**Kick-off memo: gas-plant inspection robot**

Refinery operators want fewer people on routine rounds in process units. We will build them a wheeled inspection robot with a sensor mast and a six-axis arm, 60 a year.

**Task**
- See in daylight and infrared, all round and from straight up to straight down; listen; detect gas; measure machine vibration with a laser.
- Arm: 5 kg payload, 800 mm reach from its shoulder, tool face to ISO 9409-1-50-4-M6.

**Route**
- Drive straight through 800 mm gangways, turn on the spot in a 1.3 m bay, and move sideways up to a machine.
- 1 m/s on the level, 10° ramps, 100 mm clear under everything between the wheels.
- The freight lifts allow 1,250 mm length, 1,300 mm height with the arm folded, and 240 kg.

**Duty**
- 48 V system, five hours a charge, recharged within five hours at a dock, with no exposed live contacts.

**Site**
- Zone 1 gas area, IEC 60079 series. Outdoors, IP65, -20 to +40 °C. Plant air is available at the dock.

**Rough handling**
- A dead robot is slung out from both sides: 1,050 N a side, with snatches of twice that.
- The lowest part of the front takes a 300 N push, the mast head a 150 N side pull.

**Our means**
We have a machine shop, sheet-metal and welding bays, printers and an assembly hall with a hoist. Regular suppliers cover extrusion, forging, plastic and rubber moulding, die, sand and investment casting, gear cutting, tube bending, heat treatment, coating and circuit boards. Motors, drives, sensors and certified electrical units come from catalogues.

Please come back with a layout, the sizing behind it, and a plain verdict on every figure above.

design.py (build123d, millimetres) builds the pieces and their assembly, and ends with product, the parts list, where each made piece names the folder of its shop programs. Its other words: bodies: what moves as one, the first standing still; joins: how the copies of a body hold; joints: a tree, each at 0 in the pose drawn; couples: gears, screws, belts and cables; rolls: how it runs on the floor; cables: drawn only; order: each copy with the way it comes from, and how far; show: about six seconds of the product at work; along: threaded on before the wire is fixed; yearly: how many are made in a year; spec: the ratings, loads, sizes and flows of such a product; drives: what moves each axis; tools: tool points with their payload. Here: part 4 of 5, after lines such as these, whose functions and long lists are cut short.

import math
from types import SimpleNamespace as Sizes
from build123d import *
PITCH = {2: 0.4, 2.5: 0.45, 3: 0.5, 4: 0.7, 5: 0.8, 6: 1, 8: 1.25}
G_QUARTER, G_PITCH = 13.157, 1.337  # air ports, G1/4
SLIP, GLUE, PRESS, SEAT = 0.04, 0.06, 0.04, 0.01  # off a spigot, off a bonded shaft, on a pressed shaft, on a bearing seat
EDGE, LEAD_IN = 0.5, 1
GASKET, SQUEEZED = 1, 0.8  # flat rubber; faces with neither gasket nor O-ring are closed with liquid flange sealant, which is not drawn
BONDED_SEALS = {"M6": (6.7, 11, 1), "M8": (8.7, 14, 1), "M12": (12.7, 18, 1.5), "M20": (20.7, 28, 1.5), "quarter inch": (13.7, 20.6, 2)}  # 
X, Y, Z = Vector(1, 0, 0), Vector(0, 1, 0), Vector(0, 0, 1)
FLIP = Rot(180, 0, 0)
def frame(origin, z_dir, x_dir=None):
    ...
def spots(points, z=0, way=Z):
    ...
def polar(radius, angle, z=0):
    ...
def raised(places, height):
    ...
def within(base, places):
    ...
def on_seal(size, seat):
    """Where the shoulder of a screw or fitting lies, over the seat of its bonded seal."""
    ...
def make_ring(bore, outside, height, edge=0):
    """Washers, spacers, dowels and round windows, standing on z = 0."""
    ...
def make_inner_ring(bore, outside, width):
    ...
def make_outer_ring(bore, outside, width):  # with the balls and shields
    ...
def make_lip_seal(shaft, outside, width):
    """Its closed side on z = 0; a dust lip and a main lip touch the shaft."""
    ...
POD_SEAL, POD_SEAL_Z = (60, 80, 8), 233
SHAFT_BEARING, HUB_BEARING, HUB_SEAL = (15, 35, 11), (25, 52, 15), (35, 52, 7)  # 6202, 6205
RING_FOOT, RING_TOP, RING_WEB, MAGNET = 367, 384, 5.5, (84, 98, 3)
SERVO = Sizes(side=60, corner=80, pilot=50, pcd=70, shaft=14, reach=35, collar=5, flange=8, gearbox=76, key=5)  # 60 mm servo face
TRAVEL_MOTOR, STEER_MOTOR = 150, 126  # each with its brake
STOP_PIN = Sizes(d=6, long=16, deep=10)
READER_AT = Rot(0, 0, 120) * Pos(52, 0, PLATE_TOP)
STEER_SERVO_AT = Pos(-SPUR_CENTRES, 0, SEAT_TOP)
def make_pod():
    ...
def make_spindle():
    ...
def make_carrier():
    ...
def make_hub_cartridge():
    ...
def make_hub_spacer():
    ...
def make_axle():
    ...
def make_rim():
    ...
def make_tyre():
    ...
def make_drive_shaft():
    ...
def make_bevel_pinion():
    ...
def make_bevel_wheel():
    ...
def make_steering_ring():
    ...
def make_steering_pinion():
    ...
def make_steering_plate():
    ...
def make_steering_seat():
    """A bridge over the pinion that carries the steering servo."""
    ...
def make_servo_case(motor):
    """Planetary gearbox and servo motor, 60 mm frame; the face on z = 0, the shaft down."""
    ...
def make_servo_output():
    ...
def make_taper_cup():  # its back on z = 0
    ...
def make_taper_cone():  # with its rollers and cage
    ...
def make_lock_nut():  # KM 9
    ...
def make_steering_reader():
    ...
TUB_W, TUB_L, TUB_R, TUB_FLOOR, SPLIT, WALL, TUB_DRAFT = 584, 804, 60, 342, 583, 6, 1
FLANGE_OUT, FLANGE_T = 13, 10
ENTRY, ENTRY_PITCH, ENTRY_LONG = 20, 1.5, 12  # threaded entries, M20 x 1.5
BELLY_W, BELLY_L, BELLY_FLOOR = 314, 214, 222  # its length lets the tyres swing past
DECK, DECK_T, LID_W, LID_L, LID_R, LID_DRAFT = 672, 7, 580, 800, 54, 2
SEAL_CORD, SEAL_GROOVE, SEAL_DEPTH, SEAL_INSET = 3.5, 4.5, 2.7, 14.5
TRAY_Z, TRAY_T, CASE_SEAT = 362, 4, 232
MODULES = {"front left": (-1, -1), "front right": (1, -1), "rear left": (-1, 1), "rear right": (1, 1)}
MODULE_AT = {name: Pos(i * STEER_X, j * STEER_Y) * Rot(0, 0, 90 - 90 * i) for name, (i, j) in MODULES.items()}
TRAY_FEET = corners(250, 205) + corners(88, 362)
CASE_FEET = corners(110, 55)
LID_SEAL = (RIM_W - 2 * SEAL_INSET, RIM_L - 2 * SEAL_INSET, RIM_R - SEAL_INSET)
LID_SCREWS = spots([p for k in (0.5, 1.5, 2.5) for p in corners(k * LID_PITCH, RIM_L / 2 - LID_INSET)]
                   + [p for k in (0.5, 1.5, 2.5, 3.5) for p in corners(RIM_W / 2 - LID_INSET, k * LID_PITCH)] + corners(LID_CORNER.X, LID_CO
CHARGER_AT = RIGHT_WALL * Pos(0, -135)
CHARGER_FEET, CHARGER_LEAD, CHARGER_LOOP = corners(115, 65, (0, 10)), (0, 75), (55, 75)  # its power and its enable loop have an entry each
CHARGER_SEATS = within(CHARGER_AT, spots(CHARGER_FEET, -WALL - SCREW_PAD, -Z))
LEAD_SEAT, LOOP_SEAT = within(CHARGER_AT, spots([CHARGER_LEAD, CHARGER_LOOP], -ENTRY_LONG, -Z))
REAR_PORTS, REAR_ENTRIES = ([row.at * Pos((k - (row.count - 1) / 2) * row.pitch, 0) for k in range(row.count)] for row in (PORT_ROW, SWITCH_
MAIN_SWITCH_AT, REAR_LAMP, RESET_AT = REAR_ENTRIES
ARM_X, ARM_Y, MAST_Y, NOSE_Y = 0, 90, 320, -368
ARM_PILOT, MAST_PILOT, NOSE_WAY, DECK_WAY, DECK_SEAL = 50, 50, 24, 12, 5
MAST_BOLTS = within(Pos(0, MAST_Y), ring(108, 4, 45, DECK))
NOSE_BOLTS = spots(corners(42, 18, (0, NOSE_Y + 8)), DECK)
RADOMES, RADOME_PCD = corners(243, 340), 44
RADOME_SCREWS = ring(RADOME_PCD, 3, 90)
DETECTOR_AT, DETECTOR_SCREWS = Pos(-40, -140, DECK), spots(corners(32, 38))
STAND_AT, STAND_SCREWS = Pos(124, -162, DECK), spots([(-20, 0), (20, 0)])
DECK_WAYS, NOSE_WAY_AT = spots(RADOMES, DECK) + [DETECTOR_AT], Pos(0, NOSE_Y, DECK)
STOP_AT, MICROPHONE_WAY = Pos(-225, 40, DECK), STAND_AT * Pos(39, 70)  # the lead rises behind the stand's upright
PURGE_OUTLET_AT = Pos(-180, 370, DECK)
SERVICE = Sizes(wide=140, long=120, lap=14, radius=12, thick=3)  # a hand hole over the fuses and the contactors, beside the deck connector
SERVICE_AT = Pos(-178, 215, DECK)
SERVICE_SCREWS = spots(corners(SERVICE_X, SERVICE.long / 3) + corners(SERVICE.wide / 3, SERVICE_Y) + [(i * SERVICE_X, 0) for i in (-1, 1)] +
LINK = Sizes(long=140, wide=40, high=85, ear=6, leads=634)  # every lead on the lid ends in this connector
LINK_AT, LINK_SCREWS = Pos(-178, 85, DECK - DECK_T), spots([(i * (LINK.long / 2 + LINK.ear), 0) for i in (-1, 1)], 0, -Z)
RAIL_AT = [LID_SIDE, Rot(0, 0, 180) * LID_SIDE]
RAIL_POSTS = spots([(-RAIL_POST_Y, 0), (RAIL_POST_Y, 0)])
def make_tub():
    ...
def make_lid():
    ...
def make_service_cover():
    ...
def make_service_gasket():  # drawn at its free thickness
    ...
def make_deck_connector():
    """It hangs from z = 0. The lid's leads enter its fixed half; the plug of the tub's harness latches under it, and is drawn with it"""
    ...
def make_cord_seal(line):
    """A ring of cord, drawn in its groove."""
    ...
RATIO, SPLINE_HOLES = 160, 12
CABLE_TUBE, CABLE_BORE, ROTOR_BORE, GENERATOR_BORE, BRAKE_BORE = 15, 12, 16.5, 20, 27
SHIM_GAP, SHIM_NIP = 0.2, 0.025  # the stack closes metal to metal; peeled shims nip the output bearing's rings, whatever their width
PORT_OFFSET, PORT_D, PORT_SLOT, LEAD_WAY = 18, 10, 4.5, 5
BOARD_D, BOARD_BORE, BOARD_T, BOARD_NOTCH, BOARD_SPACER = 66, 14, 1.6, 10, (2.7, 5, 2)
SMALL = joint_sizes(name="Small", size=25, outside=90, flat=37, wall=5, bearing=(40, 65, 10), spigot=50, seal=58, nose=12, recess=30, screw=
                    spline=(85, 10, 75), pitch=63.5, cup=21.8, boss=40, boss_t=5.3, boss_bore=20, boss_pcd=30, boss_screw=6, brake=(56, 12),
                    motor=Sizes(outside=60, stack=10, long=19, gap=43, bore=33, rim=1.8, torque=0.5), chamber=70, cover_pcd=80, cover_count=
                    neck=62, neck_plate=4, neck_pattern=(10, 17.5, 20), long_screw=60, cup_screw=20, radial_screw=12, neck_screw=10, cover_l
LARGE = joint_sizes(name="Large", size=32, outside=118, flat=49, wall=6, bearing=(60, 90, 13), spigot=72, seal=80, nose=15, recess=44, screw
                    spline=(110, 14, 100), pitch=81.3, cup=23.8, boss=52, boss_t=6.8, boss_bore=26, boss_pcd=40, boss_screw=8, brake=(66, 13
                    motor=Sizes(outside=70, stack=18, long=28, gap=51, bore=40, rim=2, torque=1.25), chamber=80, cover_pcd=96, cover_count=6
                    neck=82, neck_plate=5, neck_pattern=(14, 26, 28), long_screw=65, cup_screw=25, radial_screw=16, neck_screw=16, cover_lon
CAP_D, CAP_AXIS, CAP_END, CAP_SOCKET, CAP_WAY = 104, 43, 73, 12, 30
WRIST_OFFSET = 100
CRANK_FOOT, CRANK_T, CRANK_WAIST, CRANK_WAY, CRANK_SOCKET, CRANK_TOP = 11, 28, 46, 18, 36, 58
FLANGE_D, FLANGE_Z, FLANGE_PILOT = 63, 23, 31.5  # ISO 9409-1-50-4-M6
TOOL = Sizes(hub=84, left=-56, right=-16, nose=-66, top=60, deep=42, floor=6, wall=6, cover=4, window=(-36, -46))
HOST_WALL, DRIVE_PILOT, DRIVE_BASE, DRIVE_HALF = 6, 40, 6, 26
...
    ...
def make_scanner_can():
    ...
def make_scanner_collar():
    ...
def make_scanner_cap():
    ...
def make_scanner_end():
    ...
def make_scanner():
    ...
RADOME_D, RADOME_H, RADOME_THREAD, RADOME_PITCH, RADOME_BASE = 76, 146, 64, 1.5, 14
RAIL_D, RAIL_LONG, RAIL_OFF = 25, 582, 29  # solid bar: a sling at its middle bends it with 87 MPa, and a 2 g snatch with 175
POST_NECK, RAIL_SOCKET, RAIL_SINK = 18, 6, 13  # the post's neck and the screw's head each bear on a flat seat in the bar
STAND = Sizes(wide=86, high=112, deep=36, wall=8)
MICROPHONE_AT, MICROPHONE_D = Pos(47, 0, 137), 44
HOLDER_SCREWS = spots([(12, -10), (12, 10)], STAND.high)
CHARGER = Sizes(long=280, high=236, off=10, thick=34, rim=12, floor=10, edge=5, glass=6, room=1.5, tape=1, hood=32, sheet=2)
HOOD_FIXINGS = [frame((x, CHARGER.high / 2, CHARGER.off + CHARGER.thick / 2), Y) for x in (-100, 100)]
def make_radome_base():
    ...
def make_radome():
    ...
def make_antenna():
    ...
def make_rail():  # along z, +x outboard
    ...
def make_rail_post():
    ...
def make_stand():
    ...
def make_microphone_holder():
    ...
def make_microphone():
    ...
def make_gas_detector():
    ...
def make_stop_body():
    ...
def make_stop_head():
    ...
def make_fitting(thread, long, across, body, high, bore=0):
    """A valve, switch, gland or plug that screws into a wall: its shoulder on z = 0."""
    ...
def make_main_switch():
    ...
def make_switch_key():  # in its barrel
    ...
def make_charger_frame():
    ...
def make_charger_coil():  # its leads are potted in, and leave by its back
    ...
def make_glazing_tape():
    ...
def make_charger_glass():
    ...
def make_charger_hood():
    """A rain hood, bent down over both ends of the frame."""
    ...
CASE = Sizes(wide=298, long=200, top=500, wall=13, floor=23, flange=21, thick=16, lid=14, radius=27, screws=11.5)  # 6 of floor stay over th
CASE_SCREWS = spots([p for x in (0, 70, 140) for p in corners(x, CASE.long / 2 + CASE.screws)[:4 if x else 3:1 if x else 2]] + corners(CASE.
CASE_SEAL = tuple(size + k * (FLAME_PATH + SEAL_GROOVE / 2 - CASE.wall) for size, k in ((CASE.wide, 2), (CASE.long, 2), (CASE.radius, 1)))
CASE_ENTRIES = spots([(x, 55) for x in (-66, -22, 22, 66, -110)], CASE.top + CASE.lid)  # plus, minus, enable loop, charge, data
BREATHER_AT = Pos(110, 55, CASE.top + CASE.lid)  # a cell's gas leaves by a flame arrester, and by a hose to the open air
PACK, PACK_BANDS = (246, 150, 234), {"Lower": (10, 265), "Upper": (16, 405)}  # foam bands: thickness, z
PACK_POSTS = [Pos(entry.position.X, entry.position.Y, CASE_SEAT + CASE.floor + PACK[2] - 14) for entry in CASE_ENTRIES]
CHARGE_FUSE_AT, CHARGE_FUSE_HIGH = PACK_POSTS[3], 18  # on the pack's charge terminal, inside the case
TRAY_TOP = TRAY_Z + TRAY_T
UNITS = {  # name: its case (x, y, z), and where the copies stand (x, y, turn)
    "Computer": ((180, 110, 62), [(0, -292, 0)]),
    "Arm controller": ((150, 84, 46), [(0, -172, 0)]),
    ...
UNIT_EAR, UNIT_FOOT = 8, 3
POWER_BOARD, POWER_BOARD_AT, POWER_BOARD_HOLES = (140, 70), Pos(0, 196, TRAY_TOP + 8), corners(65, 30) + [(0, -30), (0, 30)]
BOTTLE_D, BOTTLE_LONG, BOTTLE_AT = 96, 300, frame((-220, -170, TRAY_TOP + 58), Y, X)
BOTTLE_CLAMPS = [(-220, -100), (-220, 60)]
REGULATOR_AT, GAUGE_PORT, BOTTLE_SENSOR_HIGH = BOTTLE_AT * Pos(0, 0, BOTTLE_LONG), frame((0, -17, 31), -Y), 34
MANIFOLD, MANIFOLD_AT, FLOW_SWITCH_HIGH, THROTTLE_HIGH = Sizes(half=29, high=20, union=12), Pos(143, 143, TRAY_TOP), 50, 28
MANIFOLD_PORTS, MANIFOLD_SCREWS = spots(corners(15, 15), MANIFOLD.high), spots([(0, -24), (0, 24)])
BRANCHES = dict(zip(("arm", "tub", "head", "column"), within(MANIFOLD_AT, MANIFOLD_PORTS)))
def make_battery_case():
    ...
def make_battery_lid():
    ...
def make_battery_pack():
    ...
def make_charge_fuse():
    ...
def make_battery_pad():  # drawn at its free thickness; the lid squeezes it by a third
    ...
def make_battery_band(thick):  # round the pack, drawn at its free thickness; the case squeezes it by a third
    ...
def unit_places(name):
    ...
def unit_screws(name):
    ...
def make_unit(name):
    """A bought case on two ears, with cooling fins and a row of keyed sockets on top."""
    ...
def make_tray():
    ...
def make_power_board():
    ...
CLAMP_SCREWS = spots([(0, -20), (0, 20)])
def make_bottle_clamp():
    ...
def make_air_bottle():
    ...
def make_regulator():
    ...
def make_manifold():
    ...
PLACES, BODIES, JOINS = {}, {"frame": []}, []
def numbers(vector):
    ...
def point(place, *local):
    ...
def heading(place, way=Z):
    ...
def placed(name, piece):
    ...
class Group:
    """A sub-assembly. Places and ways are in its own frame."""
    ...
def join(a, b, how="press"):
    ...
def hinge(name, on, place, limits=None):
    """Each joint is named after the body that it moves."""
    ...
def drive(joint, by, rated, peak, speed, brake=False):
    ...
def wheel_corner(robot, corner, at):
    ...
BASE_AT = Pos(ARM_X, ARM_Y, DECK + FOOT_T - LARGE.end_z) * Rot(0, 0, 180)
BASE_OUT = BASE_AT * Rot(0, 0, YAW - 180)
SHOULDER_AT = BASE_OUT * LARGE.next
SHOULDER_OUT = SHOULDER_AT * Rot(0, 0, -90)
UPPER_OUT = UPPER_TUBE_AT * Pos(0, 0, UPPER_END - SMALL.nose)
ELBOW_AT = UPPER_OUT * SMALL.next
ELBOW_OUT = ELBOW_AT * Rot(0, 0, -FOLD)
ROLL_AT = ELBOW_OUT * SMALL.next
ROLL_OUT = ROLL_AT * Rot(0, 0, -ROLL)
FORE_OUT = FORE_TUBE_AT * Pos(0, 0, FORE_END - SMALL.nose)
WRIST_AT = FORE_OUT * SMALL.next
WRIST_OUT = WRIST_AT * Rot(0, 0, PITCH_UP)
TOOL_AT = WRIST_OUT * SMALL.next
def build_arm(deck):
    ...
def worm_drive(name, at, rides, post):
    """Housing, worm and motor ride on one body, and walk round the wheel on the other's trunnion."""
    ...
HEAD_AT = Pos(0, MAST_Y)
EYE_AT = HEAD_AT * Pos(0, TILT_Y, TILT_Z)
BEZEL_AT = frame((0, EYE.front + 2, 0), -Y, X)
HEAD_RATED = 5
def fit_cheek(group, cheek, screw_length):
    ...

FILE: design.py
def camera_pod():
    hinge("tilt", "pan", EYE_AT * TILT_DRIVE_AT, (-90, 90))
    eye = Group("camera pod", EYE_AT, "tilt")
    eye.put("Camera pod")
    gear, stepper = worm_drive("tilt", EYE_AT * TILT_DRIVE_AT, "tilt", "pan")
    drive("tilt", stepper, HEAD_RATED, 2 * HEAD_RATED, 40)
    eye.fit(gear, path=[X * 20, Y * 90])
    eye.screws("sunk", 4, 12, within(TILT_DRIVE_AT, raised(DRIVE_SCREWS, HOST_WALL)))
    eye.put("Zoom camera", Y, 90)
    eye.put("Thermal camera", Y, 90)
    eye.put("Camera network switch", Y, 90)
    eye.screws("sunk", 4, 12, facing(CAMERA_SCREWS + VIDEO_SWITCH_SCREWS, EYE.back, -1))
    front = Group("camera face", EYE_AT, "tilt")
    face = front.put("Camera face")
    for window, (x, z, d) in zip(("Zoom window", "Thermal window"), WINDOWS):
        front.several(window, facing([(x, z)], EYE.front - 3, 1), 6, glue=face)
    front.put("Window bezel", Y, 5, BEZEL_AT)
    front.screws("button", 3, 8, facing(BEZEL_SCREWS, EYE.front + 2, 1))
    eye.put("Camera gasket", Y, 35, gasket_at(EYE.seam, 1))
    eye.fit(front, Y, 35)
    eye.screws("cap", 4, 35, facing(EYE_SCREWS, EYE.front - 10, 1), deep=10)
    fit_cheek(eye, CHEEK_AT[0], 12)
    return eye


def idler_cheek():
    """The bearing is pressed onto the bare pin by its inner ring; its greased outer ring slides into the camera pod."""
    idler, mouth = Group("idler cheek", EYE_AT, "pan"), IDLER_AT * Pos(0, 0, -HOST_WALL)
    pin = idler.put("Idler pin", place=IDLER_AT)
    rings = idler.bearing("Rotor bearing", mouth, -X, 8, {}, "pan", "tilt")
    join(pin, rings[1])
    idler.put("Idler seal", X, 12, mouth, press=pin)
    fit_cheek(idler, CHEEK_AT[1], 10)
    return idler


def build_mast(deck):
    hinge("pan", "frame", HEAD_AT * PAN_AT)
    head = Group("head", HEAD_AT, "pan")
    box = head.put("Head box")
    head.several("Cable bush", [CHEEK_AT[0] * CHEEK_ROOT[1] * Pos(0, 0, BOX.wall)], 8, press=box)
    for group, way, cheek in zip((camera_pod(), idler_cheek()), (Y, X), CHEEK_AT):
        head.fit(group, way, 10)
        head.screws("cap", 5, 16, within(cheek, raised(CHEEK_ROOT[::2], BOX.wall)))
    head.several("Standoff 6", within(HEAD_BOARD_AT, spots(HEAD_BOARD_HOLES, -6)), 8)
    head.put("Head board", -Y, 75, HEAD_BOARD_AT)
    head.screws("cap", 3, 6, within(HEAD_BOARD_AT, spots(HEAD_BOARD_HOLES, BOARD_T)))
    gear, stepper = worm_drive("pan", HEAD_AT * PAN_AT, "pan", "frame")
    capsule = Pos(0, 0, WHEEL_TOP + 3)
    gear.step([gear.copy("Slip ring", capsule, "frame", glue=f"Trunnion-{len(PLACES['Trunnion'])}"), gear.copy("Slip ring rotor", capsule)], Z, 24)
    drive("pan", stepper, HEAD_RATED, 2 * HEAD_RATED, 30)
    head.fit(gear, path=[Z * 19, Y * -80])
    head.screws("sunk", 4, 12, within(PAN_AT, raised(DRIVE_SCREWS, HOST_WALL)))
    head.several("Locating dome", DOMES, 12)
    head.put("Head gasket", -Y, 25, gasket_at(BOX.seam, -1, BOX_GASKET, BOX_SQUEEZED))
    head.put("Head cover", -Y, 25)
    head.screws("cap", 4, 30, facing(BOX_SCREWS, BOX.front + 4.5, -1), deep=5)
    head.body = "frame"
    cap = head.put("Mast cap", -Z, 6)
    head.several("Cable bush", [Pos(0, 0, MAST_END) * FLIP], 26, press=cap)
    head.o_ring(MAST_BORE, MAST_END - 16, -Z, 8)
    head.screws("cap", 4, 12, within(PAN_AT, raised(TRUNNION_SCREWS, MAST_CAP_T)), deep=18)
    mast = Group("mast", HEAD_AT)
    base = Group("mast foot", HEAD_AT)
    foot = base.put("Mast foot")
    base.o_ring(MAST_PILOT, DECK - DECK_SEAL, -Z, 8)
    mast.fit(base, Z, 10)
    mast.screws("cap", 6, 20, within(Pos(0, -MAST_Y), raised(MAST_BOLTS, MAST_FOOT_T)))
    mast.put("Mast", Z, 30, glue=foot)
    mast.fit(head, Z, 22)
    for z in MAST_SCREW_Z:
        mast.screws("sunk", 4, 12, mast_screws(z))
    deck.steps += mast.steps


def front_column():
    nose = Group("front column")
    nose.put("Nose foot")
    nose.face_rings(NOSE_WAY, facing([(0, NOSE_WAY_Z)], NOSE.back, -1))
    nose.put("Nose housing", -Y, 5)
    nose.screws("cap", 5, 20, facing(NOSE_SCREWS, NOSE.back - NOSE.rear, -1))
    front = Group("nose face")
    face = front.put("Nose face")
    front.several("Lamp", facing([(-LAMP_X, LAMP_Z), (LAMP_X, LAMP_Z)], NOSE.front, -1), 28, glue=face)
    front.several("Driving window", facing([(0, LAMP_Z)], NOSE.front + 4, -1), 8, glue=face)
    front.put("Driving camera", Y, 20)
    front.screws("cap", 3, 10, facing(LENS_SCREWS, NOSE.front + NOSE.face + 4, 1))
    front.several("Lamp mask", facing([(0, LAMP_Z)], NOSE.front, -1), 6)
    front.several("Hatch", facing([(0, HATCH_Z)], NOSE.front, -1), 6)
    front.screws("button", 3, 8, facing(MASK_SCREWS + HATCH_SCREWS, NOSE.front - 2, -1))
    nose.put("Nose gasket", -Y, 5, gasket_at(NOSE.seam, -1))
    nose.fit(front, -Y, 35)
    nose.screws("cap", 4, 25, facing(NOSE_FACE_SCREWS, NOSE.front + 4.5, -1), deep=5)
    nose.put("Hood", Z, 6)
    nose.screws("cap", 4, 10, raised(HOOD_SCREWS, 5), deep=HOOD_TOP - NOSE.roof)
    below = Group("scanner", SCANNER_AT)
    can = Group("scanner can", SCANNER_AT)
    can.put("Scanner can")
    can.face_rings(NOSE_WAY, [Pos(0, 0, NOSE.floor)])
    below.fit(can, -Z, 5)
    below.screws("cap", 5, 16, raised(CAN_SCREWS, 8), deep=NOSE.floor - CAN_FOOT)
    insert = Group("scanner insert", SCANNER_AT)
    collar = insert.put("Scanner collar")
    insert.o_ring(WINDOW_D, CAN_FOOT + 2, Z, 10)
    insert.put("Laser scanner", -Z, 30)
    insert.screws("cap", 4, 12, raised(SCANNER_SCREWS, 6), deep=40)
    below.fit(insert, -Z, 10)
    below.screws("cap", 4, 30, raised(COLLAR_SCREWS, CAN_FOOT - RING_LOW))
    window = below.put("Scanner window", -Z, 80, Pos(0, 0, CAP_TOP - SOCKET), glue=collar)
    below.put("Scanner cap", -Z, 10, glue=window)
    end = Group("scanner end", SCANNER_AT)
    end.put("Scanner end")
    end.o_ring(WINDOW_BORE + 4, CAP_SEAM + 2, Z, 10)
    below.fit(end, -Z, 10)
    below.screws("cap", 4, 30, raised(END_SCREWS, CAP_SEAM - CAP_FOOT - 6), deep=6)
    nose.steps += below.steps
    return nose


def deck_fittings(deck):
    deck.face_rings(DECK_WAY, DECK_WAYS)
    for x, y in RADOMES:
        at = Pos(x, y, DECK)
        base = deck.put("Radome base", Z, 5, at)
        deck.screws("cap", 4, 12, within(at, raised(RADOME_SCREWS, RADOME_BASE - 8)), deep=8)
        deck.put("Antenna", Z, 14, at * Pos(0, 0, RADOME_BASE), glue=base)
        deck.put("Radome", Z, RADOME_H, at)
    deck.put("Gas detector", Z, 10, DETECTOR_AT)
    deck.screws("cap", 5, 12, within(DETECTOR_AT, raised(DETECTOR_SCREWS, 5)))
    stand = Group("microphone stand", STAND_AT)
    stand.put("Stand", Z, 5)
    stand.screws("cap", 5, 16, raised(STAND_SCREWS, STAND.wall), deep=STAND.high)
    stand.put("Microphone holder", Z, 5)
    stand.screws("cap", 4, 35, raised(HOLDER_SCREWS, 30), deep=12)
    stand.put("Microphone", X, 20, MICROPHONE_AT)
    stand.screws("cap", 4, 30, [frame((2, 0, MICROPHONE_AT.position.Z), -X)])
    deck.steps += stand.steps
    deck.sealed("M20", STOP_AT, 45, "Stop switch", "Stop button")
    deck.sealed("M12", MICROPHONE_WAY, 12, "Gland M12")
    deck.sealed("M20", PURGE_OUTLET_AT, 16, "Purge outlet")
    deck.put("Deck connector", -Z, 25, LINK_AT)
    deck.screws("cap", 4, 10, within(LINK_AT, raised(LINK_SCREWS, UNIT_FOOT)), deep=LINK.high)


def wall_fittings(robot):
    charger = Group("charging receiver", CHARGER_AT)
    case = charger.put("Charger frame")
    charger.put("Charger coil", Z, 30, glue=case)
    charger.several("Charger grommet", spots([CHARGER_LEAD], CHARGER.off, -Z), 8, press=case)
    charger.several("Loop grommet", spots([CHARGER_LOOP], CHARGER.off, -Z), 8, press=case)
    charger.put("Charger glass", Z, 10, glue=charger.put("Glazing tape", Z, 10, glue=case))
    charger.put("Charger hood", Y, CHARGER.hood + 2)
    charger.screws("button", 4, 10, raised(HOOD_FIXINGS, CHARGER.sheet))
    robot.several("Charger spacer", within(CHARGER_AT, spots(CHARGER_FEET)), 4)
    robot.fit(charger, Vector(heading(CHARGER_AT)), 10)
    robot.sealed_screws(6, 30, CHARGER_SEATS)
    for piece, port in zip(("Purge valve", "Breather outlet", "Pressure switch", "Pressure switch", "Relief valve", "Fill valve"), REAR_PORTS):
        robot.sealed("quarter inch", port, 16, piece)
    robot.sealed("M20", REAR_LAMP, 16, "Beacon")
    robot.sealed("M20", RESET_AT, 16, "Reset button")
    robot.sealed("M20", MAIN_SWITCH_AT, 16, "Main switch", "Switch key")


def electrics(robot):
    tray = Group("tray")
    tray.put("Tray")
    clamps = [tray.put("Bottle clamp", Z, 5, Pos(x, y, TRAY_TOP)) for x, y in BOTTLE_CLAMPS]
    tray.screws("cap", 4, 8, [Pos(x, y, TRAY_TOP + UNIT_FOOT) * screw for x, y in BOTTLE_CLAMPS for screw in CLAMP_SCREWS])
    bottle = tray.put("Air bottle", Y, BOTTLE_LONG, BOTTLE_AT)
    for clamp in clamps:
        join(clamp, bottle, "clamp")
    tray.put("Regulator", Y, 14, REGULATOR_AT)
    tray.several("Bottle sensor", [REGULATOR_AT * GAUGE_PORT], 14)
    tray.put("Purge manifold", Z, 10, MANIFOLD_AT)
    tray.screws("cap", 4, 25, within(MANIFOLD_AT, raised(MANIFOLD_SCREWS, MANIFOLD.high)))
    for branch, port in BRANCHES.items():
        tray.put("Purge throttle" if branch == "tub" else "Flow switch", Z, 14, port)
    for name in UNITS:
        tray.several(name, unit_places(name), 10)
        tray.screws("cap", 4, 8, [at * screw for at in unit_places(name) for screw in raised(unit_screws(name), UNIT_FOOT)])
    tray.several("Standoff 8", within(POWER_BOARD_AT, spots(POWER_BOARD_HOLES, -8)), 8)
    tray.put("Power board", Z, 5, POWER_BOARD_AT)
    tray.screws("cap", 3, 6, within(POWER_BOARD_AT, spots(POWER_BOARD_HOLES, BOARD_T)))
    robot.fit(tray, Z, SPLIT - TRAY_Z + 5)
    robot.screws("cap", 6, 12, spots(TRAY_FEET, TRAY_TOP))
    robot.sealed("M20", LEAD_SEAT, 16, "Gland M20")
    robot.sealed("M12", LOOP_SEAT, 16, "Gland M12")
    battery = Group("battery")
    battery.put("Battery case")
    padded = Group("padded pack")
    pack = padded.put("Battery pack")
    padded.put("Charge fuse", Z, 12, CHARGE_FUSE_AT)
    padded.put("Battery pad", Z, 22, Pos(0, 0, CASE_SEAT + CASE.floor + PACK[2]), glue=pack)
    for (name, (thick, z)), way in zip(PACK_BANDS.items(), (-Z, Z)):
        padded.put(f"{name} battery band", way, 110, Pos(0, 0, z), glue=pack)
    battery.fit(padded, Z, PACK[2] + 20)
    battery.put("Battery seal", Z, 25, Pos(0, 0, CASE.top - SEAL_DEPTH))
    battery.put("Battery lid", Z, 15)
    battery.screws("cap", 8, 30, raised(CASE_SCREWS, CASE.lid))
    battery.several("Gland M20", CASE_ENTRIES, 16)
    battery.several("Battery breather", [BREATHER_AT], 16)
    robot.fit(battery, Z, SPLIT - CASE_SEAT + 5)
    robot.sealed_screws(8, 20, spots(CASE_FEET, BELLY_FLOOR + 1, -Z))


def grab_rails(robot):
    for side in RAIL_AT:
        robot.several("Rail post", within(side, RAIL_POSTS), 8)
        robot.put("Rail", Vector(heading(side)), 12, side * frame((0, 0, RAIL_OFF), X, Z))
        robot.screws("cap", 8, 50, within(side, raised(RAIL_POSTS, RAIL_OFF + RAIL_D / 2 - RAIL_SINK)), deep=RAIL_SINK)


def build_robot():
    robot = Group("robot")
    robot.put("Tub")
    wall_fittings(robot)
    for corner, at in MODULE_AT.items():
        wheel_corner(robot, corner, at)
    electrics(robot)
    robot.put("Lid seal", Z, 6, Pos(0, 0, SPLIT - SEAL_DEPTH))
    deck = Group("deck")
    deck.put("Lid")
    deck_fittings(deck)
    build_mast(deck)
    deck.face_rings(NOSE_WAY, [NOSE_WAY_AT])
    deck.fit(front_column(), Z, 10)
    deck.screws("cap", 6, 25, raised(NOSE_BOLTS, NOSE_FOOT_T), deep=NOSE_FOOT_TOP - DECK)
    build_arm(deck)
    robot.fit(deck, path=[Z * 70, Y * -30, Z * 220])  # it is wired on the bench, and lowered on a hoist
    for screw in raised(LID_SCREWS, FLANGE_T):
        robot.screws("button", 6, 20, [screw])
    grab_rails(robot)
    robot.put("Service gasket", Z, 5, SERVICE_AT * Pos(0, 0, (SQUEEZED - GASKET) / 2))  # once the deck connector is plugged through the hand hole
    robot.put("Service cover", Z, 5, SERVICE_AT * Pos(0, 0, SQUEEZED))
    robot.screws("button", 4, 10, within(SERVICE_AT, raised(SERVICE_SCREWS, SQUEEZED + SERVICE.thick)))
    return robot.steps


ORDER = build_robot()

# ---------------------------------------------------------------- cables
# A cable holds as many cores as its load needs; ties, and the slack under the deck connector, are not drawn
CABLES = []
BLACK, RED_WIRE, BUS, ORANGE, GREY, HOSE = "black rubber", "#c02020 rubber", "#2456a8 rubber", "#e07818 rubber", "#b4b6b8 rubber", "#58b0e0 plastic"
BEND = 3.3  # radius of a bend, in cable diameters
POWER_PLUGS = {"in": (-48, 20), "24 V": (-28, 20), "12 V": (-12, 20), "beacon": (30, 20), "safety": (-40, -20), "pre-charge": (48, -20)}
HEAD_PLUGS = {"in": (-10, -33), "domes": (10, -33), "pan": (-22, -12), "tilt": (-22, 14), "zero": (-9, 33), "cameras": (9, 33)}
PLUG_TOP, JOINT_OUT, JOINT_IN, ARM_WIRE = 8, -17.5, 28, 2.5
BUS_IN_PLUG, BUS_PLUG, MOTOR_PLUG = (19, 21), (1, 23), (-20, -16)  # on a joint board
PURGE_HOSE = 2.5  # polyurethane, 1.5 inside: the arm's 3 m pass 10 l/min at 2 bar


def run(body, points, radius, place=Pos()):
    """Stations along a line of points, each corner rounded."""
    points = [(place * Pos(p)).position for p in points]
    ways = [(b - a).normalized() for a, b in zip(points, points[1:])]
    stations = [(points[0], ways[0])]
    for corner, before, after in zip(points[1:], ways, ways[1:]):
        cut = radius * math.tan(math.radians(before.get_angle(after)) / 2)
        stations += [(corner - before * cut, before), (corner + after * cut, after)]
    stations.append((points[-1], ways[-1]))
    return [[body, numbers(at), numbers(way)] for k, (at, way) in enumerate(stations) if k == 0 or (at - stations[k - 1][0]).length > 0.01]


def cable(d, finish, *runs):
    CABLES.append({"d": d, "finish": finish, "through": [station for stations in runs for station in stations]})


def lead(d, finish, *points, body="frame", place=Pos()):
    cable(d, finish, run(body, points, BEND * d, place))


def over(at, z):
    return Vector(at.X, at.Y, z)


def arch(d, finish, a, b, z, *between):
    """Up from one socket, across at the height z, and up or down to the other."""
    lead(d, finish, a, over(a, z), *[Vector(x, y, z) for x, y in between], over(b, z), b)


def socket(name, k, copy=0, aside=0):
    x, y, z = UNITS[name][0]
    return (unit_places(name)[copy] * Pos((k - (int(x / 24) - 1) / 2) * 24 + aside, -y / 4, z)).position


def plug(name):
    return (POWER_BOARD_AT * Pos(*POWER_PLUGS[name], BOARD_T + PLUG_TOP)).position


def inner_end(size, seat, beyond=0):
    """Of a fitting in the wall or the deck."""
    return (on_seal(size, seat) * Pos(0, 0, -ENTRY_LONG - beyond)).position


def wall_lead(source, size, seat, rise=0):
    near = inner_end(size, seat, 20)
    lead(3, BLACK, source, over(source, near.Z + rise), near, inner_end(size, seat))


def deck_lead(d, finish, source, z, pin, *onward, level=LINK.leads, between=(), further=()):
    """From a socket in the tub to a pin (x, row) of the deck connector, and from there along the lid; row 0 leaves by its end."""
    x, row = pin
    arch(d, finish, source, (LINK_AT * Pos(x, row * LINK.wide / 4, -LINK.high)).position, z, *between)
    start = over((LINK_AT * (Pos(x, row * LINK.wide / 2) if row else Pos(LINK.long / 2, x - LINK.long / 2 + LINK.wide / 4))).position, level)
    cable(d, finish, run("frame", [start, *[Vector(*at, level) if len(tuple(at)) == 2 else at for at in onward]], BEND * d), further)


def charger_lead(d, finish, source, z, entry, *between):
    inside, coil = ((CHARGER_AT * Pos(*entry, depth)).position for depth in (-70, CHARGER.off + CHARGER.floor + 2))
    lead(d, finish, source, over(source, z), *[Vector(x, y, z) for x, y in between], over(inside, z), inside, coil)


def supply_cables():
    pack = [post.position for post in PACK_POSTS]
    arch(8, RED_WIRE, pack[0], socket("Contactor", 0), 575)
    arch(8, RED_WIRE, socket("Contactor", 1), socket("Contactor", 1, 1), 460)
    arch(8, RED_WIRE, socket("Contactor", 0, 1), socket("Fuse block", 1), 460)
    arch(8, BLACK, pack[1], socket("Fuse block", 2), 572)
    charger_lead(7, ORANGE, pack[3] + Z * CHARGE_FUSE_HIGH, 580, CHARGER_LEAD)
    charger_lead(5, BUS, socket("Purge controller", 0, aside=7), 598, CHARGER_LOOP, (150, 190))
    arch(7, BUS, pack[4], socket("Computer", 4, aside=-7), 578, (-100, -150))
    arch(3, BUS, socket("Purge controller", 0, aside=-7), socket("Computer", 4, aside=6), 594, (-40, 150), (-40, -150))
    arch(7, RED_WIRE, socket("Fuse block", 7, aside=7), socket("Brake chopper", 0), 552, (150, 60))
    arch(5, RED_WIRE, socket("Contactor", 0, aside=-6), socket("Control fuse", 0), 445)
    arch(5, RED_WIRE, socket("Control fuse", 1), plug("in") - X * 2.5, 490)
    arch(5, BLACK, plug("in") + X * 2.5, socket("Fuse block", 2, aside=7), 460)
    arch(4, RED_WIRE, plug("pre-charge"), socket("Fuse block", 0), 432)
    for k in range(2):  # coil and mirror contact
        arch(3, BLACK, socket("Safety controller", 0, aside=6 * k - 3), socket("Contactor", 1, k, 7), 470 + 5 * k)
    arch(7, BUS, pack[2], socket("Purge controller", 0), 566)
    arch(3, BLACK, socket("Safety controller", 1, aside=-6), socket("Servo drive", 4, 2), 482, (170, 170))
    arch(3, BLACK, socket("Safety controller", 1), plug("safety"), 452)
    arch(3, RED_WIRE, socket("Converter 24 V", 1, aside=6), socket("Safety controller", 1, aside=6), 532, (140, -100), (140, 150))
    arch(5, RED_WIRE, plug("24 V"), socket("Converter 24 V", 0), 548, (100, 130))
    arch(5, RED_WIRE, plug("12 V"), socket("Converter 12 V", 0), 436)
    arch(4, RED_WIRE, socket("Converter 24 V", 1), socket("Arm controller", 5), 440)
    arch(4, RED_WIRE, socket("Converter 24 V", 2), socket("Sensor terminals", 1), 478)
    arch(6, RED_WIRE, socket("Converter 12 V", 1), socket("Breaker 12 V", 0, aside=4), 452)
    arch(4, RED_WIRE, socket("Breaker 12 V", 1, aside=6), socket("Network switch", 1), 428)
    arch(3, RED_WIRE, socket("Breaker 12 V", 1), socket("Safety controller", 2, aside=-6), 464, (0, 240), (-50, 240))
    arch(5, RED_WIRE, socket("Breaker 12 V", 0, aside=-5), socket("Computer", 6), 556, (88, 100), (88, -200))
    arch(6, RED_WIRE, socket("Fuse block", 7), socket("Arm controller", 4), 564)
    arch(5, BUS, socket("Computer", 3), socket("Network switch", 0), 600, (-90, -150), (-90, 150))
    arch(4, BUS, socket("Computer", 4), socket("Arm controller", 3), 452)
    arch(4, BUS, socket("Computer", 5), socket("Servo drive", 0, 0), 486)
    arch(3, BUS, socket("Computer", 0, aside=-6), socket("Inertial sensor", 0), 450, (-85, -235))
    arch(3, BUS, socket("Sensor terminals", 0, aside=-5), socket("Computer", 0), 470, (-85, -235))
    for k, (corner, at) in enumerate(MODULE_AT.items()):
        rear = k // 2
        source = [socket("Servo drive", n if rear else 4 - n, k) for n in range(5)]
        arch(7, RED_WIRE, socket("Fuse block", 3 + k), source[0], (590, 580, 530, 540)[k])
        travel, steer = (at * Pos(0, 0, RING_TOP + SERVO.gearbox + TRAVEL_MOTOR + 14)).position, (at * STEER_SERVO_AT * Pos(0, 0, SERVO.gearbox + STEER_MOTOR + 14)).position
        side = 2 * rear - 1
        rise = [(-110, 222 * side, 630), (-170, 280 * side, 655)] if travel.X < 0 else [(travel.X, 222 * side, 630), (travel.X, 260 * side, 655)]  # it rises once past the lid's ribs
        stations = run("frame", [source[3], over(source[3], 630), *rise, over(travel, 655), travel], BEND * 7)
        stations[-1][0] = f"{corner} steering"
        cable(7, ORANGE, stations)
        arch(6, ORANGE, source[2], steer, 638.5, *[(0, steer.Y * 0.75)][:at.position.X < 0])
        reader = (at * READER_AT * Pos(5, 0, 1.5)).position
        arch(2.5, BUS, source[1], reader, 624, (0, reader.Y * 0.6) if reader.X < 0 else (165, reader.Y - 55 * side))
    for near, far in ((0, 1), (1, 3), (3, 2)):  # CAN and safe torque off
        arch(3, BUS, socket("Servo drive", 4 * (near > 1), near, 6), socket("Servo drive", 4 * (far > 1), far, -6), 480)


def fitting_cables():
    for k, ((x, y), pin) in enumerate(zip(RADOMES, ((-64, -1), (64, -1), (10, 1), (64, 1)))):
        round_servos = [(math.copysign(100, x), math.copysign(230, y)), (math.copysign(100, x), math.copysign(352, y)), (x * 0.75, math.copysign(352, y))]
        deck_lead(3, BLACK, socket("Computer", 1 + k // 2, aside=8 * (k % 2) - 4), 562 - 4 * k, pin, *[(x, 0)][:k == 0], *round_servos, (x, y), Vector(x, y, DECK + RADOME_BASE - 10))
    detector, way, stop, outlet = (at.position for at in (DETECTOR_AT, MICROPHONE_WAY, on_seal("M20", STOP_AT), on_seal("M20", PURGE_OUTLET_AT)))
    deck_lead(4, BUS, socket("Sensor terminals", 0), 540, (0, -1), (detector.X, detector.Y), detector - Z * DECK_T)
    microphone = (STAND_AT * MICROPHONE_AT * Pos(0, 46, 0)).position
    deck_lead(5, GREY, socket("Sensor terminals", 1, aside=6), 534, (52, -1), (way.X, way.Y), over(way, microphone.Z), microphone)
    deck_lead(5, BLACK, socket("Safety controller", 2), 530, (-47, -1), (stop.X, stop.Y), stop - Z * 40, level=614, between=[(-80, 230)])
    deck_lead(3, BLACK, socket("Purge controller", 1, aside=-5), 524, (20, 1), (-106, 230), (-106, outlet.Y), (outlet.X, outlet.Y), outlet - Z * 12)
    for k in (2, 3):
        wall_lead(socket("Purge controller", k), "quarter inch", REAR_PORTS[k])
    wall_lead(socket("Purge controller", 1, aside=5), "M20", MAIN_SWITCH_AT, 8)
    wall_lead(socket("Safety controller", 3), "M20", RESET_AT)
    wall_lead(plug("beacon"), "M20", REAR_LAMP)
    arch(3, BLACK, (REGULATOR_AT * GAUGE_PORT * Pos(0, 0, BOTTLE_SENSOR_HIGH)).position, socket("Computer", 0, aside=6), 500, (-190, 100), (-190, -150), (-70, -235))
    fill, port = inner_end("quarter inch", REAR_PORTS[5]), (REGULATOR_AT * Pos(0, 0, 58)).position
    lead(6, HOSE, fill, fill - Y * 32, fill + Vector(45, -32), fill + Vector(45, -150), port + Y * 46, port)  # the bottle's fill line, PA hose 6 x 1.5
    breather, exhaust = (BREATHER_AT * Pos(0, 0, 26)).position, inner_end("quarter inch", REAR_PORTS[1])
    lead(10, HOSE, breather, over(breather, 606), Vector(exhaust.X, 200, 606), exhaust - Y * 80, exhaust)
    way = Vector(0, NOSE_Y, NOSE_WAY_Z)
    ends = {0: [(0, NOSE.back - 26, NOSE_WAY_Z), (0, NOSE.back - 44, LAMP_Z + 8), (0, NOSE.front + NOSE.face + 42, LAMP_Z + 8)],
            -1: [(-5, NOSE.back - 26, NOSE_WAY_Z), (-LAMP_X, NOSE.back - 56, LAMP_Z), (-LAMP_X, NOSE.front + 24, LAMP_Z)],
            1: [(5, NOSE.back - 26, NOSE_WAY_Z), (LAMP_X, NOSE.back - 56, LAMP_Z), (LAMP_X, NOSE.front + 24, LAMP_Z)]}
    for side, end in ends.items():
        rise = way + X * 5 * side
        deck_lead(3, BLACK, socket("Computer", 3, aside=5 * side + 0.1), 528, (30 + 5 * side, -1), (rise.X, -120), (rise.X, rise.Y), rise, *end)
    rise = way + Vector(0, -5, -5)
    deck_lead(4, BUS, socket("Computer", 2, aside=8), 545, (16, -1), (-10, -130), (rise.X, rise.Y), rise, (0, NOSE.back - 28, rise.Z), (0, NOSE.back - 28, 650), (0, SCANNER_Y, 620),
              (0, SCANNER_Y, SCANNER_SCREWS[0].position.Z + 14), level=LINK.leads - 6)


ARM_CHAIN = [(LARGE, "frame", "base", BASE_AT, BASE_OUT), (LARGE, "base", "shoulder", SHOULDER_AT, SHOULDER_OUT), (SMALL, "shoulder", "elbow", ELBOW_AT, ELBOW_OUT),
             (SMALL, "elbow", "forearm", ROLL_AT, ROLL_OUT), (SMALL, "forearm", "wrist", WRIST_AT, WRIST_OUT), (SMALL, "wrist", "tool", TOOL_AT, TOOL_AT)]

def arm_cables():
    """48 V, return and bus pass from board to board; each twists in its joint's cable tube, round the purge hose."""
    bend = 8.2
    for k, (finish, x, y) in enumerate(((RED_WIRE, -0.8, -ARM_WIRE), (BLACK, -0.8, ARM_WIRE), (BUS, 1.7, ARM_WIRE))):
        foot = (BASE_AT * Pos(*(BUS_IN_PLUG if finish == BUS else (-JOINT_OUT, y)), LARGE.board_z - BOARD_T - 2)).position
        rise = (BASE_AT * Pos(10, 11)).position if finish == BUS else foot
        deck_lead(ARM_WIRE, finish, socket("Arm controller", k), 568, (64 - 4 * k, 0), (rise.X, rise.Y), over(rise, DECK), foot)

        def neck(s, body, at, y):
            high, port = s.neck_z - 3.5 + x, x + 1 - PORT_OFFSET
            return run(body, [(x, y, high - 9), (x, y, high), (port, y, high), (port, y, s.neck_z + s.flat - JOINT_IN)], bend, at)

        for s, before, body, at, out in ARM_CHAIN:
            rear, source = s.board_z - BOARD_T - 1, BUS_PLUG if finish == BUS else (JOINT_OUT, y)
            start = run(before, [(*source, rear), (*source, rear - 8.3), (x, y, rear - 8.3), (x, y, rear + 4)], bend, at)
            if body == "shoulder":
                rest = run(body, [(0, y, 0), (0, y, CAP_AXIS), (CAP_D, y, CAP_AXIS)], 12, out) + neck(SMALL, body, UPPER_OUT, y)
            elif body == "forearm":
                level = CRANK_FOOT + CRANK_T / 2
                rest = run(body, [(0, y, 0), (0, y, level), (WRIST_OFFSET, y, level), (WRIST_OFFSET, y, CRANK_TOP)], 12, out) + neck(SMALL, body, FORE_OUT, y)
            elif body == "tool":
                rest = run(body, [(0, y, 0), (0, y, FLANGE_Z + 20), (TOOL.window[0] + 11, y, FLANGE_Z + 20)], 10, out)
            else:
                rest = neck(s, body, out, y)
            cable(ARM_WIRE, finish, start, rest)
    for s, before, body, at, out in ARM_CHAIN:  # phases, Hall sensors and brake
        rear = s.board_z - BOARD_T - 1
        cable(ARM_WIRE, ORANGE, run(before, [(-s.lead_way - 0.8, 0, s.motor_z + 1), (1.9 - s.lead_way, 0, rear - 8.3), (*MOTOR_PLUG, rear - 8.3), (*MOTOR_PLUG, rear)], bend, at))


def head_cables():
    """Ethernet, RS-485, 12 V and the steppers' switched 12 V go up the mast and through the slip ring."""
    capsule = (HEAD_AT * PAN_AT * Pos(0, 0, WHEEL_TOP + 3 - 20)).position
    feeds = ((BUS, socket("Network switch", 2), 534), (BUS, socket("Computer", 5, aside=6), 552), (RED_WIRE, socket("Breaker 12 V", 1, aside=-6), 528), (RED_WIRE, socket("Safety controller", 2, aside=6), 540))
    for k, (finish, source, z) in enumerate(feeds):
        end = capsule + polar(2.8, 135 + 90 * k)
        deck_lead(3, finish, source, z, (32 + 7 * k, 1), (end.X, end.Y), end)
    plugs = {name: (HEAD_BOARD_AT * Pos(x, y, BOARD_T + PLUG_TOP)).position for name, (x, y) in HEAD_PLUGS.items()}
    out = lambda name, far: (plugs[name], plugs[name] - Y * far)
    top = (PAN_AT * Pos(0, 0, WHEEL_TOP + 9)).position
    lead(3, BUS, top + X, top + X + Z * 22, Vector(21, -14, 1049), plugs["in"] - Y * 32, plugs["in"], body="pan", place=HEAD_AT)
    motor = (PAN_AT * WORM_AT * Pos(0, STEPPER.side / 2, MOTOR_FACE + 30)).position
    lead(3, ORANGE, *out("pan", 45), over(motor, plugs["pan"].Z), motor, body="pan", place=HEAD_AT)
    zero_lead = ZERO_AT * Pos(ZERO.long / 2, 0, ZERO.high / 2)
    switch = (PAN_AT * zero_lead).position
    lead(2, BLACK, *out("zero", 14), Vector(-46, 4, 1090), Vector(-46, switch.Y, switch.Z), switch, body="pan", place=HEAD_AT)
    for dome in DOMES:
        foot = dome.position - Z * 9
        lead(2, BLACK, *out("domes", 52 + dome.position.X / 10), over(foot, 1085), foot, body="pan", place=HEAD_AT)
    level, cheek, wall, video = CHEEK_T / 2, CHEEK_AT[0], TILT_DRIVE_AT.position.X, VIDEO_SWITCH
    through_cheek = (  # the cameras' 12 V; the tilt motor and its zero switch; Ethernet, unbroken from the slip ring to the cameras' switch
        (RED_WIRE, 2.6, out("cameras", 34), [(0, 2.6, WINDOWS[1][0] - 16 - wall)]),
        (ORANGE, 0, out("tilt", 22), [(0, 0, 41), (MOTOR_FACE + 20, 0, 41), (MOTOR_FACE + 20, WORM_Y - STEPPER.side / 2, 41)]),
        (BUS, -2.6, (top - X * 1.5, top - X * 1.5 + Z * 29), [(0, -2.6, 42), (0, video.z, 42), (0, video.z, video.x - video.wide / 2 - wall)]))
    for finish, z, start, end in through_cheek:
        entry, axis = (cheek * Pos(-CHEEK_LONG - 32, 0, level)).position + Z * z, (cheek * Pos(0, 0, level)).position + Z * z
        first = run("pan", [*start, Vector(-40, -8, 1068 + 3 * z), entry, axis, axis + X * 30], BEND * 2.5, HEAD_AT)
        cable(2.5, finish, first, run("tilt", [(0, z, WHEEL_TOP), *end], 8.2, EYE_AT * TILT_DRIVE_AT))
    x, z = WINDOWS[1][:2]
    lead(2.5, RED_WIRE, (x + 16, 0, z), (WINDOWS[0][0] - 25, 0, z), body="tilt", place=EYE_AT)
    lead(2.5, RED_WIRE, (video.x, -10, z - 29), (video.x, -10, video.z + video.high / 2), body="tilt", place=EYE_AT)
    ports = EYE.back + 5 + video.deep
    for side, under in ((-1, z - 20), (1, z - 29)):  # to the thermal and the zoom camera
        x = video.x + side * (video.wide / 2 - 4)
        lead(2.5, BUS, (x, ports, video.z), (x, ports + 10, video.z), (x, ports + 10, under), body="tilt", place=EYE_AT)
    switch = (TILT_DRIVE_AT * zero_lead).position
    lead(2, BLACK, switch, switch + Y * 40, Vector(switch.X, switch.Y + 40, WORM_Y - STEPPER.side / 2), body="tilt", place=EYE_AT)


def arm_hose():
    """It runs unbroken through all six joints, aslant through each port and behind each board, to the far end of the tool."""
    bend, level, top = BEND * PURGE_HOSE, CRANK_FOOT + CRANK_T / 2, FLANGE_Z + TOOL.deep - 4
    links = {"shoulder": [(0, 0, CAP_AXIS), (CAP_D, 0, CAP_AXIS)], "forearm": [(0, 0, level), (WRIST_OFFSET, 0, level), (WRIST_OFFSET, 0, CRANK_TOP)],
             "tool": [(0, 0, top), (TOOL.window[0], 0, top), (TOOL.window[0], 42, top)]}
    stations = []
    for s, before, body, at, out in ARM_CHAIN[1:]:
        rear, (near, far) = s.board_z - 11, s.hose
        stations += run(before, [(s.flat + s.neck_z, 0, s.port_z), (near, 0, s.port_z), (far, 0, rear), (0, 0, rear), (0, 0, s.board_z)], bend, at)
        if body in links:
            stations += run(body, [(0, 0, 0), *links[body]], 12, out)
    return stations


def purge_hoses():
    """From the inlet to the manifold, and from there to the far end of each branch."""
    inlet, union = inner_end("quarter inch", REAR_PORTS[0]), (MANIFOLD_AT * Pos(0, 0, MANIFOLD.high + MANIFOLD.union)).position
    lead(6, HOSE, inlet, inlet - Y * 32, inlet + Vector(-45, -32), inlet + Vector(-45, -150), Vector(union.X, inlet.Y - 150, inlet.Z), over(union, inlet.Z), union)
    throttle = BRANCHES["tub"].position + Z * THROTTLE_HIGH
    lead(6, HOSE, throttle, *[Vector(x, y, 468) for x, y in ((throttle.X, throttle.Y), (throttle.X, -170), (102, -235), (102, -345))], (102, -345, TRAY_TOP + 4))
    tops = {branch: BRANCHES[branch].position + Z * FLOW_SWITCH_HIGH for branch in ("arm", "head", "column")}
    for k, top in enumerate(tops.values()):
        arch(3, BLACK, top - X * 5, socket("Purge controller", 2 + k // 2, aside=12 * (k % 2) - 6), 476 + 5 * k, (60, 255))
    base = (BASE_AT * Pos(0, 0, LARGE.board_z)).position
    deck_lead(PURGE_HOSE, HOSE, tops["arm"], 560, (52, 0), (base.X, base.Y), base, level=LINK.leads - 6, between=[(-60, 100)], further=arm_hose())

    rise, behind = Vector(5, NOSE_Y - 5, NOSE_WAY_Z - 5), SCANNER_Y + WINDOW_BORE / 2 - 1.5  # it passes the scanner where the tub hides the view
    deck_lead(PURGE_HOSE, HOSE, tops["column"], 526, (8, -1), (rise.X, -200), (rise.X, rise.Y), rise, (rise.X, NOSE.back - 28, rise.Z), (rise.X, NOSE.back - 28, 650), (0, SCANNER_Y + 6, 620),
              (0, SCANNER_Y + 6, NOSE.floor - 18), (0, behind, CAN_FOOT + 16), (0, behind, CAP_TOP - 12), (0, behind - 4, CAP_FOOT + 9), level=LINK.leads - 12, between=[(140, 175), (-60, 110)])

    capsule, top = (HEAD_AT * PAN_AT * Pos(0, 0, WHEEL_TOP + 3 - 20)).position, (PAN_AT * Pos(0, 2.2, WHEEL_TOP + 9)).position
    deck_lead(PURGE_HOSE, HOSE, tops["head"], 546, (59, 1), (capsule.X, capsule.Y), capsule, level=LINK.leads - 6)
    entry, axis = ((CHEEK_AT[0] * Pos(x, 0, CHEEK_T / 2 - 2.6)).position for x in (-CHEEK_LONG - 29, -2.6))
    first = run("pan", [top, top + Z * 22, Vector(-40, -8, 1050), entry, axis, axis + X * 27], BEND * PURGE_HOSE, HEAD_AT)
    cable(PURGE_HOSE, HOSE, first, run("tilt", [(-2.6, 0, WHEEL_TOP), (-2.6, 0, 43), (-2.6, 58, 43), (-2.6, 58, 2 * (EYE.half - HOST_WALL) - 4)], BEND * PURGE_HOSE, EYE_AT * TILT_DRIVE_AT))


supply_cables(), fitting_cables(), arm_cables(), head_cables(), purge_hoses()

# ---------------------------------------------------------------- materials, finishes and bought units
ALLOY, STRONG_ALLOY, SHEET, CAST, STEEL = "aluminium 6061-T6", "aluminium 7075-T6", "aluminium 5052-H32", "aluminium A356", "alloy steel 42CrMo4"
GASKET_RUBBER = "rubber EPDM"
RED, SILVER, ANODISED, STAINLESS = "#a01c34 paint", "#c2c4c4 paint", "anodised aluminium", "stainless steel"
TRAVEL_SERVO = "servo motor 48 V 400 W, 1.27 N m, 3000 rpm, with encoder, 48 V brake and planetary gearbox 25 to 1"
STEERING_SERVO = "servo motor 48 V 200 W, 0.64 N m, 3000 rpm, with encoder, 48 V brake and planetary gearbox 40 to 1"
STEPPER_MOTOR = "hybrid stepper motor 0.42 N m, 1.5 A, NEMA 17 face, 40 long"
KEY_SWITCH = "key switch, one make contact 48 V 2 A, M20 x 1.5, encapsulated"
SLIP_RING = "capsule slip ring 12.4 mm, 8 ways of 2 A, 4 for 100 Mbit Ethernet, and one air way for 2.5 mm hose"
STOP_SWITCH = "emergency stop switch, two break contacts 48 V 3 A, M20 x 1.5, encapsulated"


def made(folder, material, finish, **more):
    return {"folder": folder, "material": material, "finish": finish, **more}


def unit(name, material, finish, grams, **more):
    return {"bought": name, "material": material, "finish": finish, "grams": grams, **more}


def thread(male, d, pitch, z0, z1, place=Pos()):
    return {"male": male, "d": d, "pitch": pitch, "from": point(place, 0, 0, z0), "to": point(place, 0, 0, z1)}


def tapped_holes(d, depth, places):
    return [thread(False, d, PITCH[d], 0, -depth, place) for place in places]


def air_thread(length):
    return thread(True, G_QUARTER, G_PITCH, 0, -length)


def entry_thread(length):
    return thread(True, ENTRY, ENTRY_PITCH, 0, -length)


def lip_seal(sizes, grams):
    return unit("rotary shaft seal {} x {} x {}, type A, nbr".format(*sizes), "rubber NBR", "black rubber", grams)


def shim_ring(bore, outside, grams):
    return unit(f"laminated shim ring {bore} x {outside}, leaves of {SHIM_NIP}", STAINLESS, STAINLESS, grams)


def crossed_roller(s):
    return "crossed roller bearing {} x {} x {}, split outer ring".format(*s.bearing)


def strain_wave(s):
    return f"strain wave reducer kit, size {s.size}, hollow wave generator, {RATIO} to 1, {s.reducer} N m"


def torque_motor(s):
    return f"frameless torque motor {s.motor.outside} x {s.motor.stack}, bore {s.motor.bore}, {s.motor.torque} N m, 48 V, Hall sensors"


def joint_brake(s):
    return f"slim spring-applied brake {s.brake_torque} N m, 48 V, bore {BRAKE_BORE}, {s.brake[0]} x {s.brake[1]}"


SERVO_END = tapped_holes(6, 16, spots([(0, 0)], -SERVO.reach, -Z))
STEERED = [f"{corner} steering" for corner in MODULES]

if __name__ == "__main__":
    assembly = Compound(children=[
        *placed("Tub", make_tub()),  # Tub
        *placed("Lid", make_lid()),  # Lid
        *placed("Lid seal", make_cord_seal(LID_SEAL)),  # Lid seal
        *placed("Service cover", make_service_cover()),  # Service cover
        *placed("Service gasket", make_service_gasket()),  # Service gasket
        *placed("Deck connector", make_deck_connector()),  # Deck connector
        *placed("Pod", make_pod()),  # Pod
        *placed("Carrier", make_carrier()),  # Carrier
        *placed("Spindle", make_spindle()),  # Spindle
        *placed("Lock nut", make_lock_nut()),  # Lock nut
        *placed("Steering bearing outer ring", make_taper_cup()),  # Steering bearing outer ring
        *placed("Steering bearing inner ring", make_taper_cone()),  # Steering bearing inner ring
        *placed("Pod seal", make_lip_seal(*POD_SEAL)),  # Pod seal
        *placed("Hub cartridge", make_hub_cartridge()),  # Hub cartridge
        *placed("Hub bearing outer ring", make_outer_ring(*HUB_BEARING)),  # Hub bearing outer ring
        *placed("Hub bearing inner ring", make_inner_ring(*HUB_BEARING)),  # Hub bearing inner ring
        *placed("Hub seal", make_lip_seal(*HUB_SEAL)),  # Hub seal
        *placed("Hub spacer", make_hub_spacer()),  # Hub spacer
        *placed("Axle", make_axle()),  # Axle
        *placed("Bevel wheel", make_bevel_wheel()),  # Bevel wheel
        *placed("Bevel pinion", make_bevel_pinion()),  # Bevel pinion
        *placed("Drive shaft", make_drive_shaft()),  # Drive shaft
        *placed("Shaft bearing outer ring", make_outer_ring(*SHAFT_BEARING)),  # Shaft bearing outer ring
        *placed("Shaft bearing inner ring", make_inner_ring(*SHAFT_BEARING)),  # Shaft bearing inner ring
        *placed("Rim", make_rim()),  # Rim
        *placed("Tyre", make_tyre()),  # Tyre
        *placed("Steering plate", make_steering_plate()),  # Steering plate
        *placed("Steering ring", make_steering_ring()),  # Steering ring
        *placed("Steering pinion", make_steering_pinion()),  # Steering pinion
        *placed("Steering seat", make_steering_seat()),  # Steering seat
        *placed("Steering magnet", make_ring(*MAGNET)),  # Steering magnet
        *placed("Stop pin", make_ring(0, STOP_PIN.d + PRESS / 2, STOP_PIN.long, EDGE)),  # Stop pin
        *placed("Steering reader", make_steering_reader()),  # Steering reader
        *placed("Travel servo", make_servo_case(TRAVEL_MOTOR)),  # Travel servo
        *placed("Travel servo output", make_servo_output()),  # Travel servo output
        *placed("Steering servo", make_servo_case(STEER_MOTOR)),  # Steering servo
        *placed("Steering servo output", make_servo_output()),  # Steering servo output
        *placed("Tray", make_tray()),  # Tray
        *placed("Battery case", make_battery_case()),  # Battery case
        *placed("Battery seal", make_cord_seal(CASE_SEAL)),  # Battery seal
        *placed("Battery lid", make_battery_lid()),  # Battery lid
        *placed("Battery breather", make_fitting(ENTRY, 12, 24, 20, 26)),  # Battery breather
        *placed("Breather outlet", make_fitting(G_QUARTER, 12, 19, 18, 20)),  # Breather outlet
        *placed("Battery pack", make_battery_pack()),  # Battery pack
        *placed("Charge fuse", make_charge_fuse()),  # Charge fuse
        *placed("Battery pad", make_battery_pad()),  # Battery pad
        *placed("Lower battery band", make_battery_band(PACK_BANDS["Lower"][0])),  # Lower battery band
        *placed("Upper battery band", make_battery_band(PACK_BANDS["Upper"][0])),  # Upper battery band
        *placed("Computer", make_unit("Computer")),  # Computer
        *placed("Arm controller", make_unit("Arm controller")),  # Arm controller
        *placed("Servo drive", make_unit("Servo drive")),  # Servo drive
        *placed("Converter 24 V", make_unit("Converter 24 V")),  # Converter 24 V
        *placed("Converter 12 V", make_unit("Converter 12 V")),  # Converter 12 V
        *placed("Network switch", make_unit("Network switch")),  # Network switch
        *placed("Purge controller", make_unit("Purge controller")),  # Purge controller
        *placed("Safety controller", make_unit("Safety controller")),  # Safety controller
        *placed("Sensor terminals", make_unit("Sensor terminals")),  # Sensor terminals
        *placed("Fuse block", make_unit("Fuse block")),  # Fuse block
        *placed("Contactor", make_unit("Contactor")),  # Contactor
        *placed("Control fuse", make_unit("Control fuse")),  # Control fuse
        *placed("Inertial sensor", make_unit("Inertial sensor")),  # Inertial sensor
        *placed("Breaker 12 V", make_unit("Breaker 12 V")),  # Breaker 12 V
        *placed("Brake chopper", make_unit("Brake chopper")),  # Brake chopper
        *placed("Purge manifold", make_manifold()),  # Purge manifold
        *placed("Flow switch", make_fitting(G_QUARTER, 10, 19, 18, FLOW_SWITCH_HIGH)),  # Flow switch
        *placed("Purge throttle", make_fitting(G_QUARTER, 10, 19, 14, THROTTLE_HIGH)),  # Purge throttle
        *placed("Power board", make_power_board()),  # Power board
        *placed("Air bottle", make_air_bottle()),  # Air bottle
        *placed("Bottle clamp", make_bottle_clamp()),  # Bottle clamp
        *placed("Regulator", make_regulator()),  # Regulator
        *placed("Bottle sensor", make_fitting(G_QUARTER, 10, 19, 18, BOTTLE_SENSOR_HIGH)),  # Bottle sensor
        *placed("Fill valve", make_fitting(G_QUARTER, 12, 19, 14, 30)),  # Fill valve
        *placed("Purge valve", make_fitting(G_QUARTER, 12, 19, 16, 34)),  # Purge valve
        *placed("Purge outlet", make_fitting(ENTRY, 12, 27, 26, 38)),  # Purge outlet
        *placed("Relief valve", make_fitting(G_QUARTER, 12, 22, 21, 30)),  # Relief valve
        *placed("Pressure switch", make_fitting(G_QUARTER, 12, 27, 26, 24)),  # Pressure switch
        *placed("Beacon", make_fitting(ENTRY, 12, 32, 30, 34)),  # Beacon
        *placed("Main switch", make_main_switch()),  # Main switch
        *placed("Switch key", make_switch_key()),  # Switch key
        *placed("Reset button", make_fitting(ENTRY, 12, 27, 24, 14)),  # Reset button
        *placed("Gland M20", make_fitting(ENTRY, 12, 27, 23, 26, 9)),  # Gland M20
        *placed("Gland M12", make_fitting(12, 12, 17, 13, 18, 5.5)),  # Gland M12
        *placed("Bonded seal M6", make_ring(*BONDED_SEALS["M6"])),  # Bonded seal M6
        *placed("Bonded seal M8", make_ring(*BONDED_SEALS["M8"])),  # Bonded seal M8
        *placed("Bonded seal M12", make_ring(*BONDED_SEALS["M12"])),  # Bonded seal M12
        *placed("Bonded seal M20", make_ring(*BONDED_SEALS["M20"])),  # Bonded seal M20
        *placed("Bonded seal quarter inch", make_ring(*BONDED_SEALS["quarter inch"])),  # Bonded seal quarter inch
        *placed("Charger frame", make_charger_frame()),  # Charger frame
        *placed("Charger coil", make_charger_coil()),  # Charger coil
        *placed("Charger grommet", make_cable_bush(7, 1)),  # Charger grommet
        *placed("Loop grommet", make_cable_bush(5, 1)),  # Loop grommet
        *placed("Glazing tape", make_glazing_tape()),  # Glazing tape
        *placed("Charger glass", make_charger_glass()),  # Charger glass
        *placed("Charger hood", make_charger_hood()),  # Charger hood
        *placed("Charger spacer", make_ring(8, 18, CHARGER.off)),  # Charger spacer
        *placed("Rail", make_rail()),  # Rail
        *placed("Rail post", make_rail_post()),  # Rail post
        *placed("Radome base", make_radome_base()),  # Radome base
        *placed("Radome", make_radome()),  # Radome
        *placed("Antenna", make_antenna()),  # Antenna
        *placed("Gas detector", make_gas_detector()),  # Gas detector
        *placed("Stand", make_stand()),  # Stand
        *placed("Microphone holder", make_microphone_holder()),  # Microphone holder
        *placed("Microphone", make_microphone()),  # Microphone
        *placed("Stop switch", make_stop_body()),  # Stop switch
        *placed("Stop button", make_stop_head()),  # Stop button
        *placed("Nose foot", make_nose_foot()),  # Nose foot
        *placed("Nose housing", make_nose_housing()),  # Nose housing
        *placed("Nose gasket", make_gasket(nose_shell, NOSE_FACE_SCREWS)),  # Nose gasket
        *placed("Nose face", make_nose_face()),  # Nose face
        *placed("Lamp mask", make_lamp_mask()),  # Lamp mask
        *placed("Hatch", make_hatch()),  # Hatch
        *placed("Hood", make_hood()),  # Hood
        *placed("Lamp", make_lamp()),  # Lamp
        *placed("Driving window", make_ring(0, LAMP_D, 4)),  # Driving window
        *placed("Driving camera", make_driving_camera()),  # Driving camera
        *placed("Scanner can", make_scanner_can()),  # Scanner can
        *placed("Scanner collar", make_scanner_collar()),  # Scanner collar
        *placed("Scanner window", make_ring(WINDOW_BORE, WINDOW_D, COLLAR_FOOT - CAP_TOP + 2 * SOCKET)),  # Scanner window
        *placed("Scanner cap", make_scanner_cap()),  # Scanner cap
        *placed("Scanner end", make_scanner_end()),  # Scanner end
        *placed("Laser scanner", make_scanner()),  # Laser scanner
        *placed("Mast foot", make_mast_foot()),  # Mast foot
        *placed("Mast", make_mast()),  # Mast
        *placed("Mast cap", make_mast_cap()),  # Mast cap
        *placed("Head box", make_head_box()),  # Head box
        *placed("Cable bush", make_cable_bush()),  # Cable bush
        *placed("Head gasket", make_gasket(box_shell, BOX_SCREWS, BOX_GASKET)),  # Head gasket
        *placed("Head cover", make_head_cover()),  # Head cover
        *placed("Head board", make_head_board()),  # Head board
        *placed("Locating dome", make_dome()),  # Locating dome
        *placed("Slip ring", make_slip_ring()),  # Slip ring
        *placed("Slip ring rotor", make_slip_rotor()),  # Slip ring rotor
        *placed("Cheek", make_cheek()),  # Cheek
        *placed("Cheek cover", make_cheek_cover()),  # Cheek cover
        *placed("Camera pod", make_camera_pod()),  # Camera pod
        *placed("Camera gasket", make_gasket(eye_shell, EYE_SCREWS)),  # Camera gasket
        *placed("Camera face", make_camera_face()),  # Camera face
        *placed("Window bezel", make_window_bezel()),  # Window bezel
        *placed("Zoom window", make_ring(0, WINDOWS[0][2], 3)),  # Zoom window
        *placed("Thermal window", make_ring(0, WINDOWS[1][2], 3)),  # Thermal window
        *placed("Zoom camera", make_head_camera(0)),  # Zoom camera
        *placed("Thermal camera", make_head_camera(1)),  # Thermal camera
        *placed("Camera network switch", make_video_switch()),  # Camera network switch
        *placed("Drive housing", make_drive_housing()),  # Drive housing
        *placed("Thrust plate", make_thrust_plate()),  # Thrust plate
        *placed("Trunnion", make_trunnion()),  # Trunnion
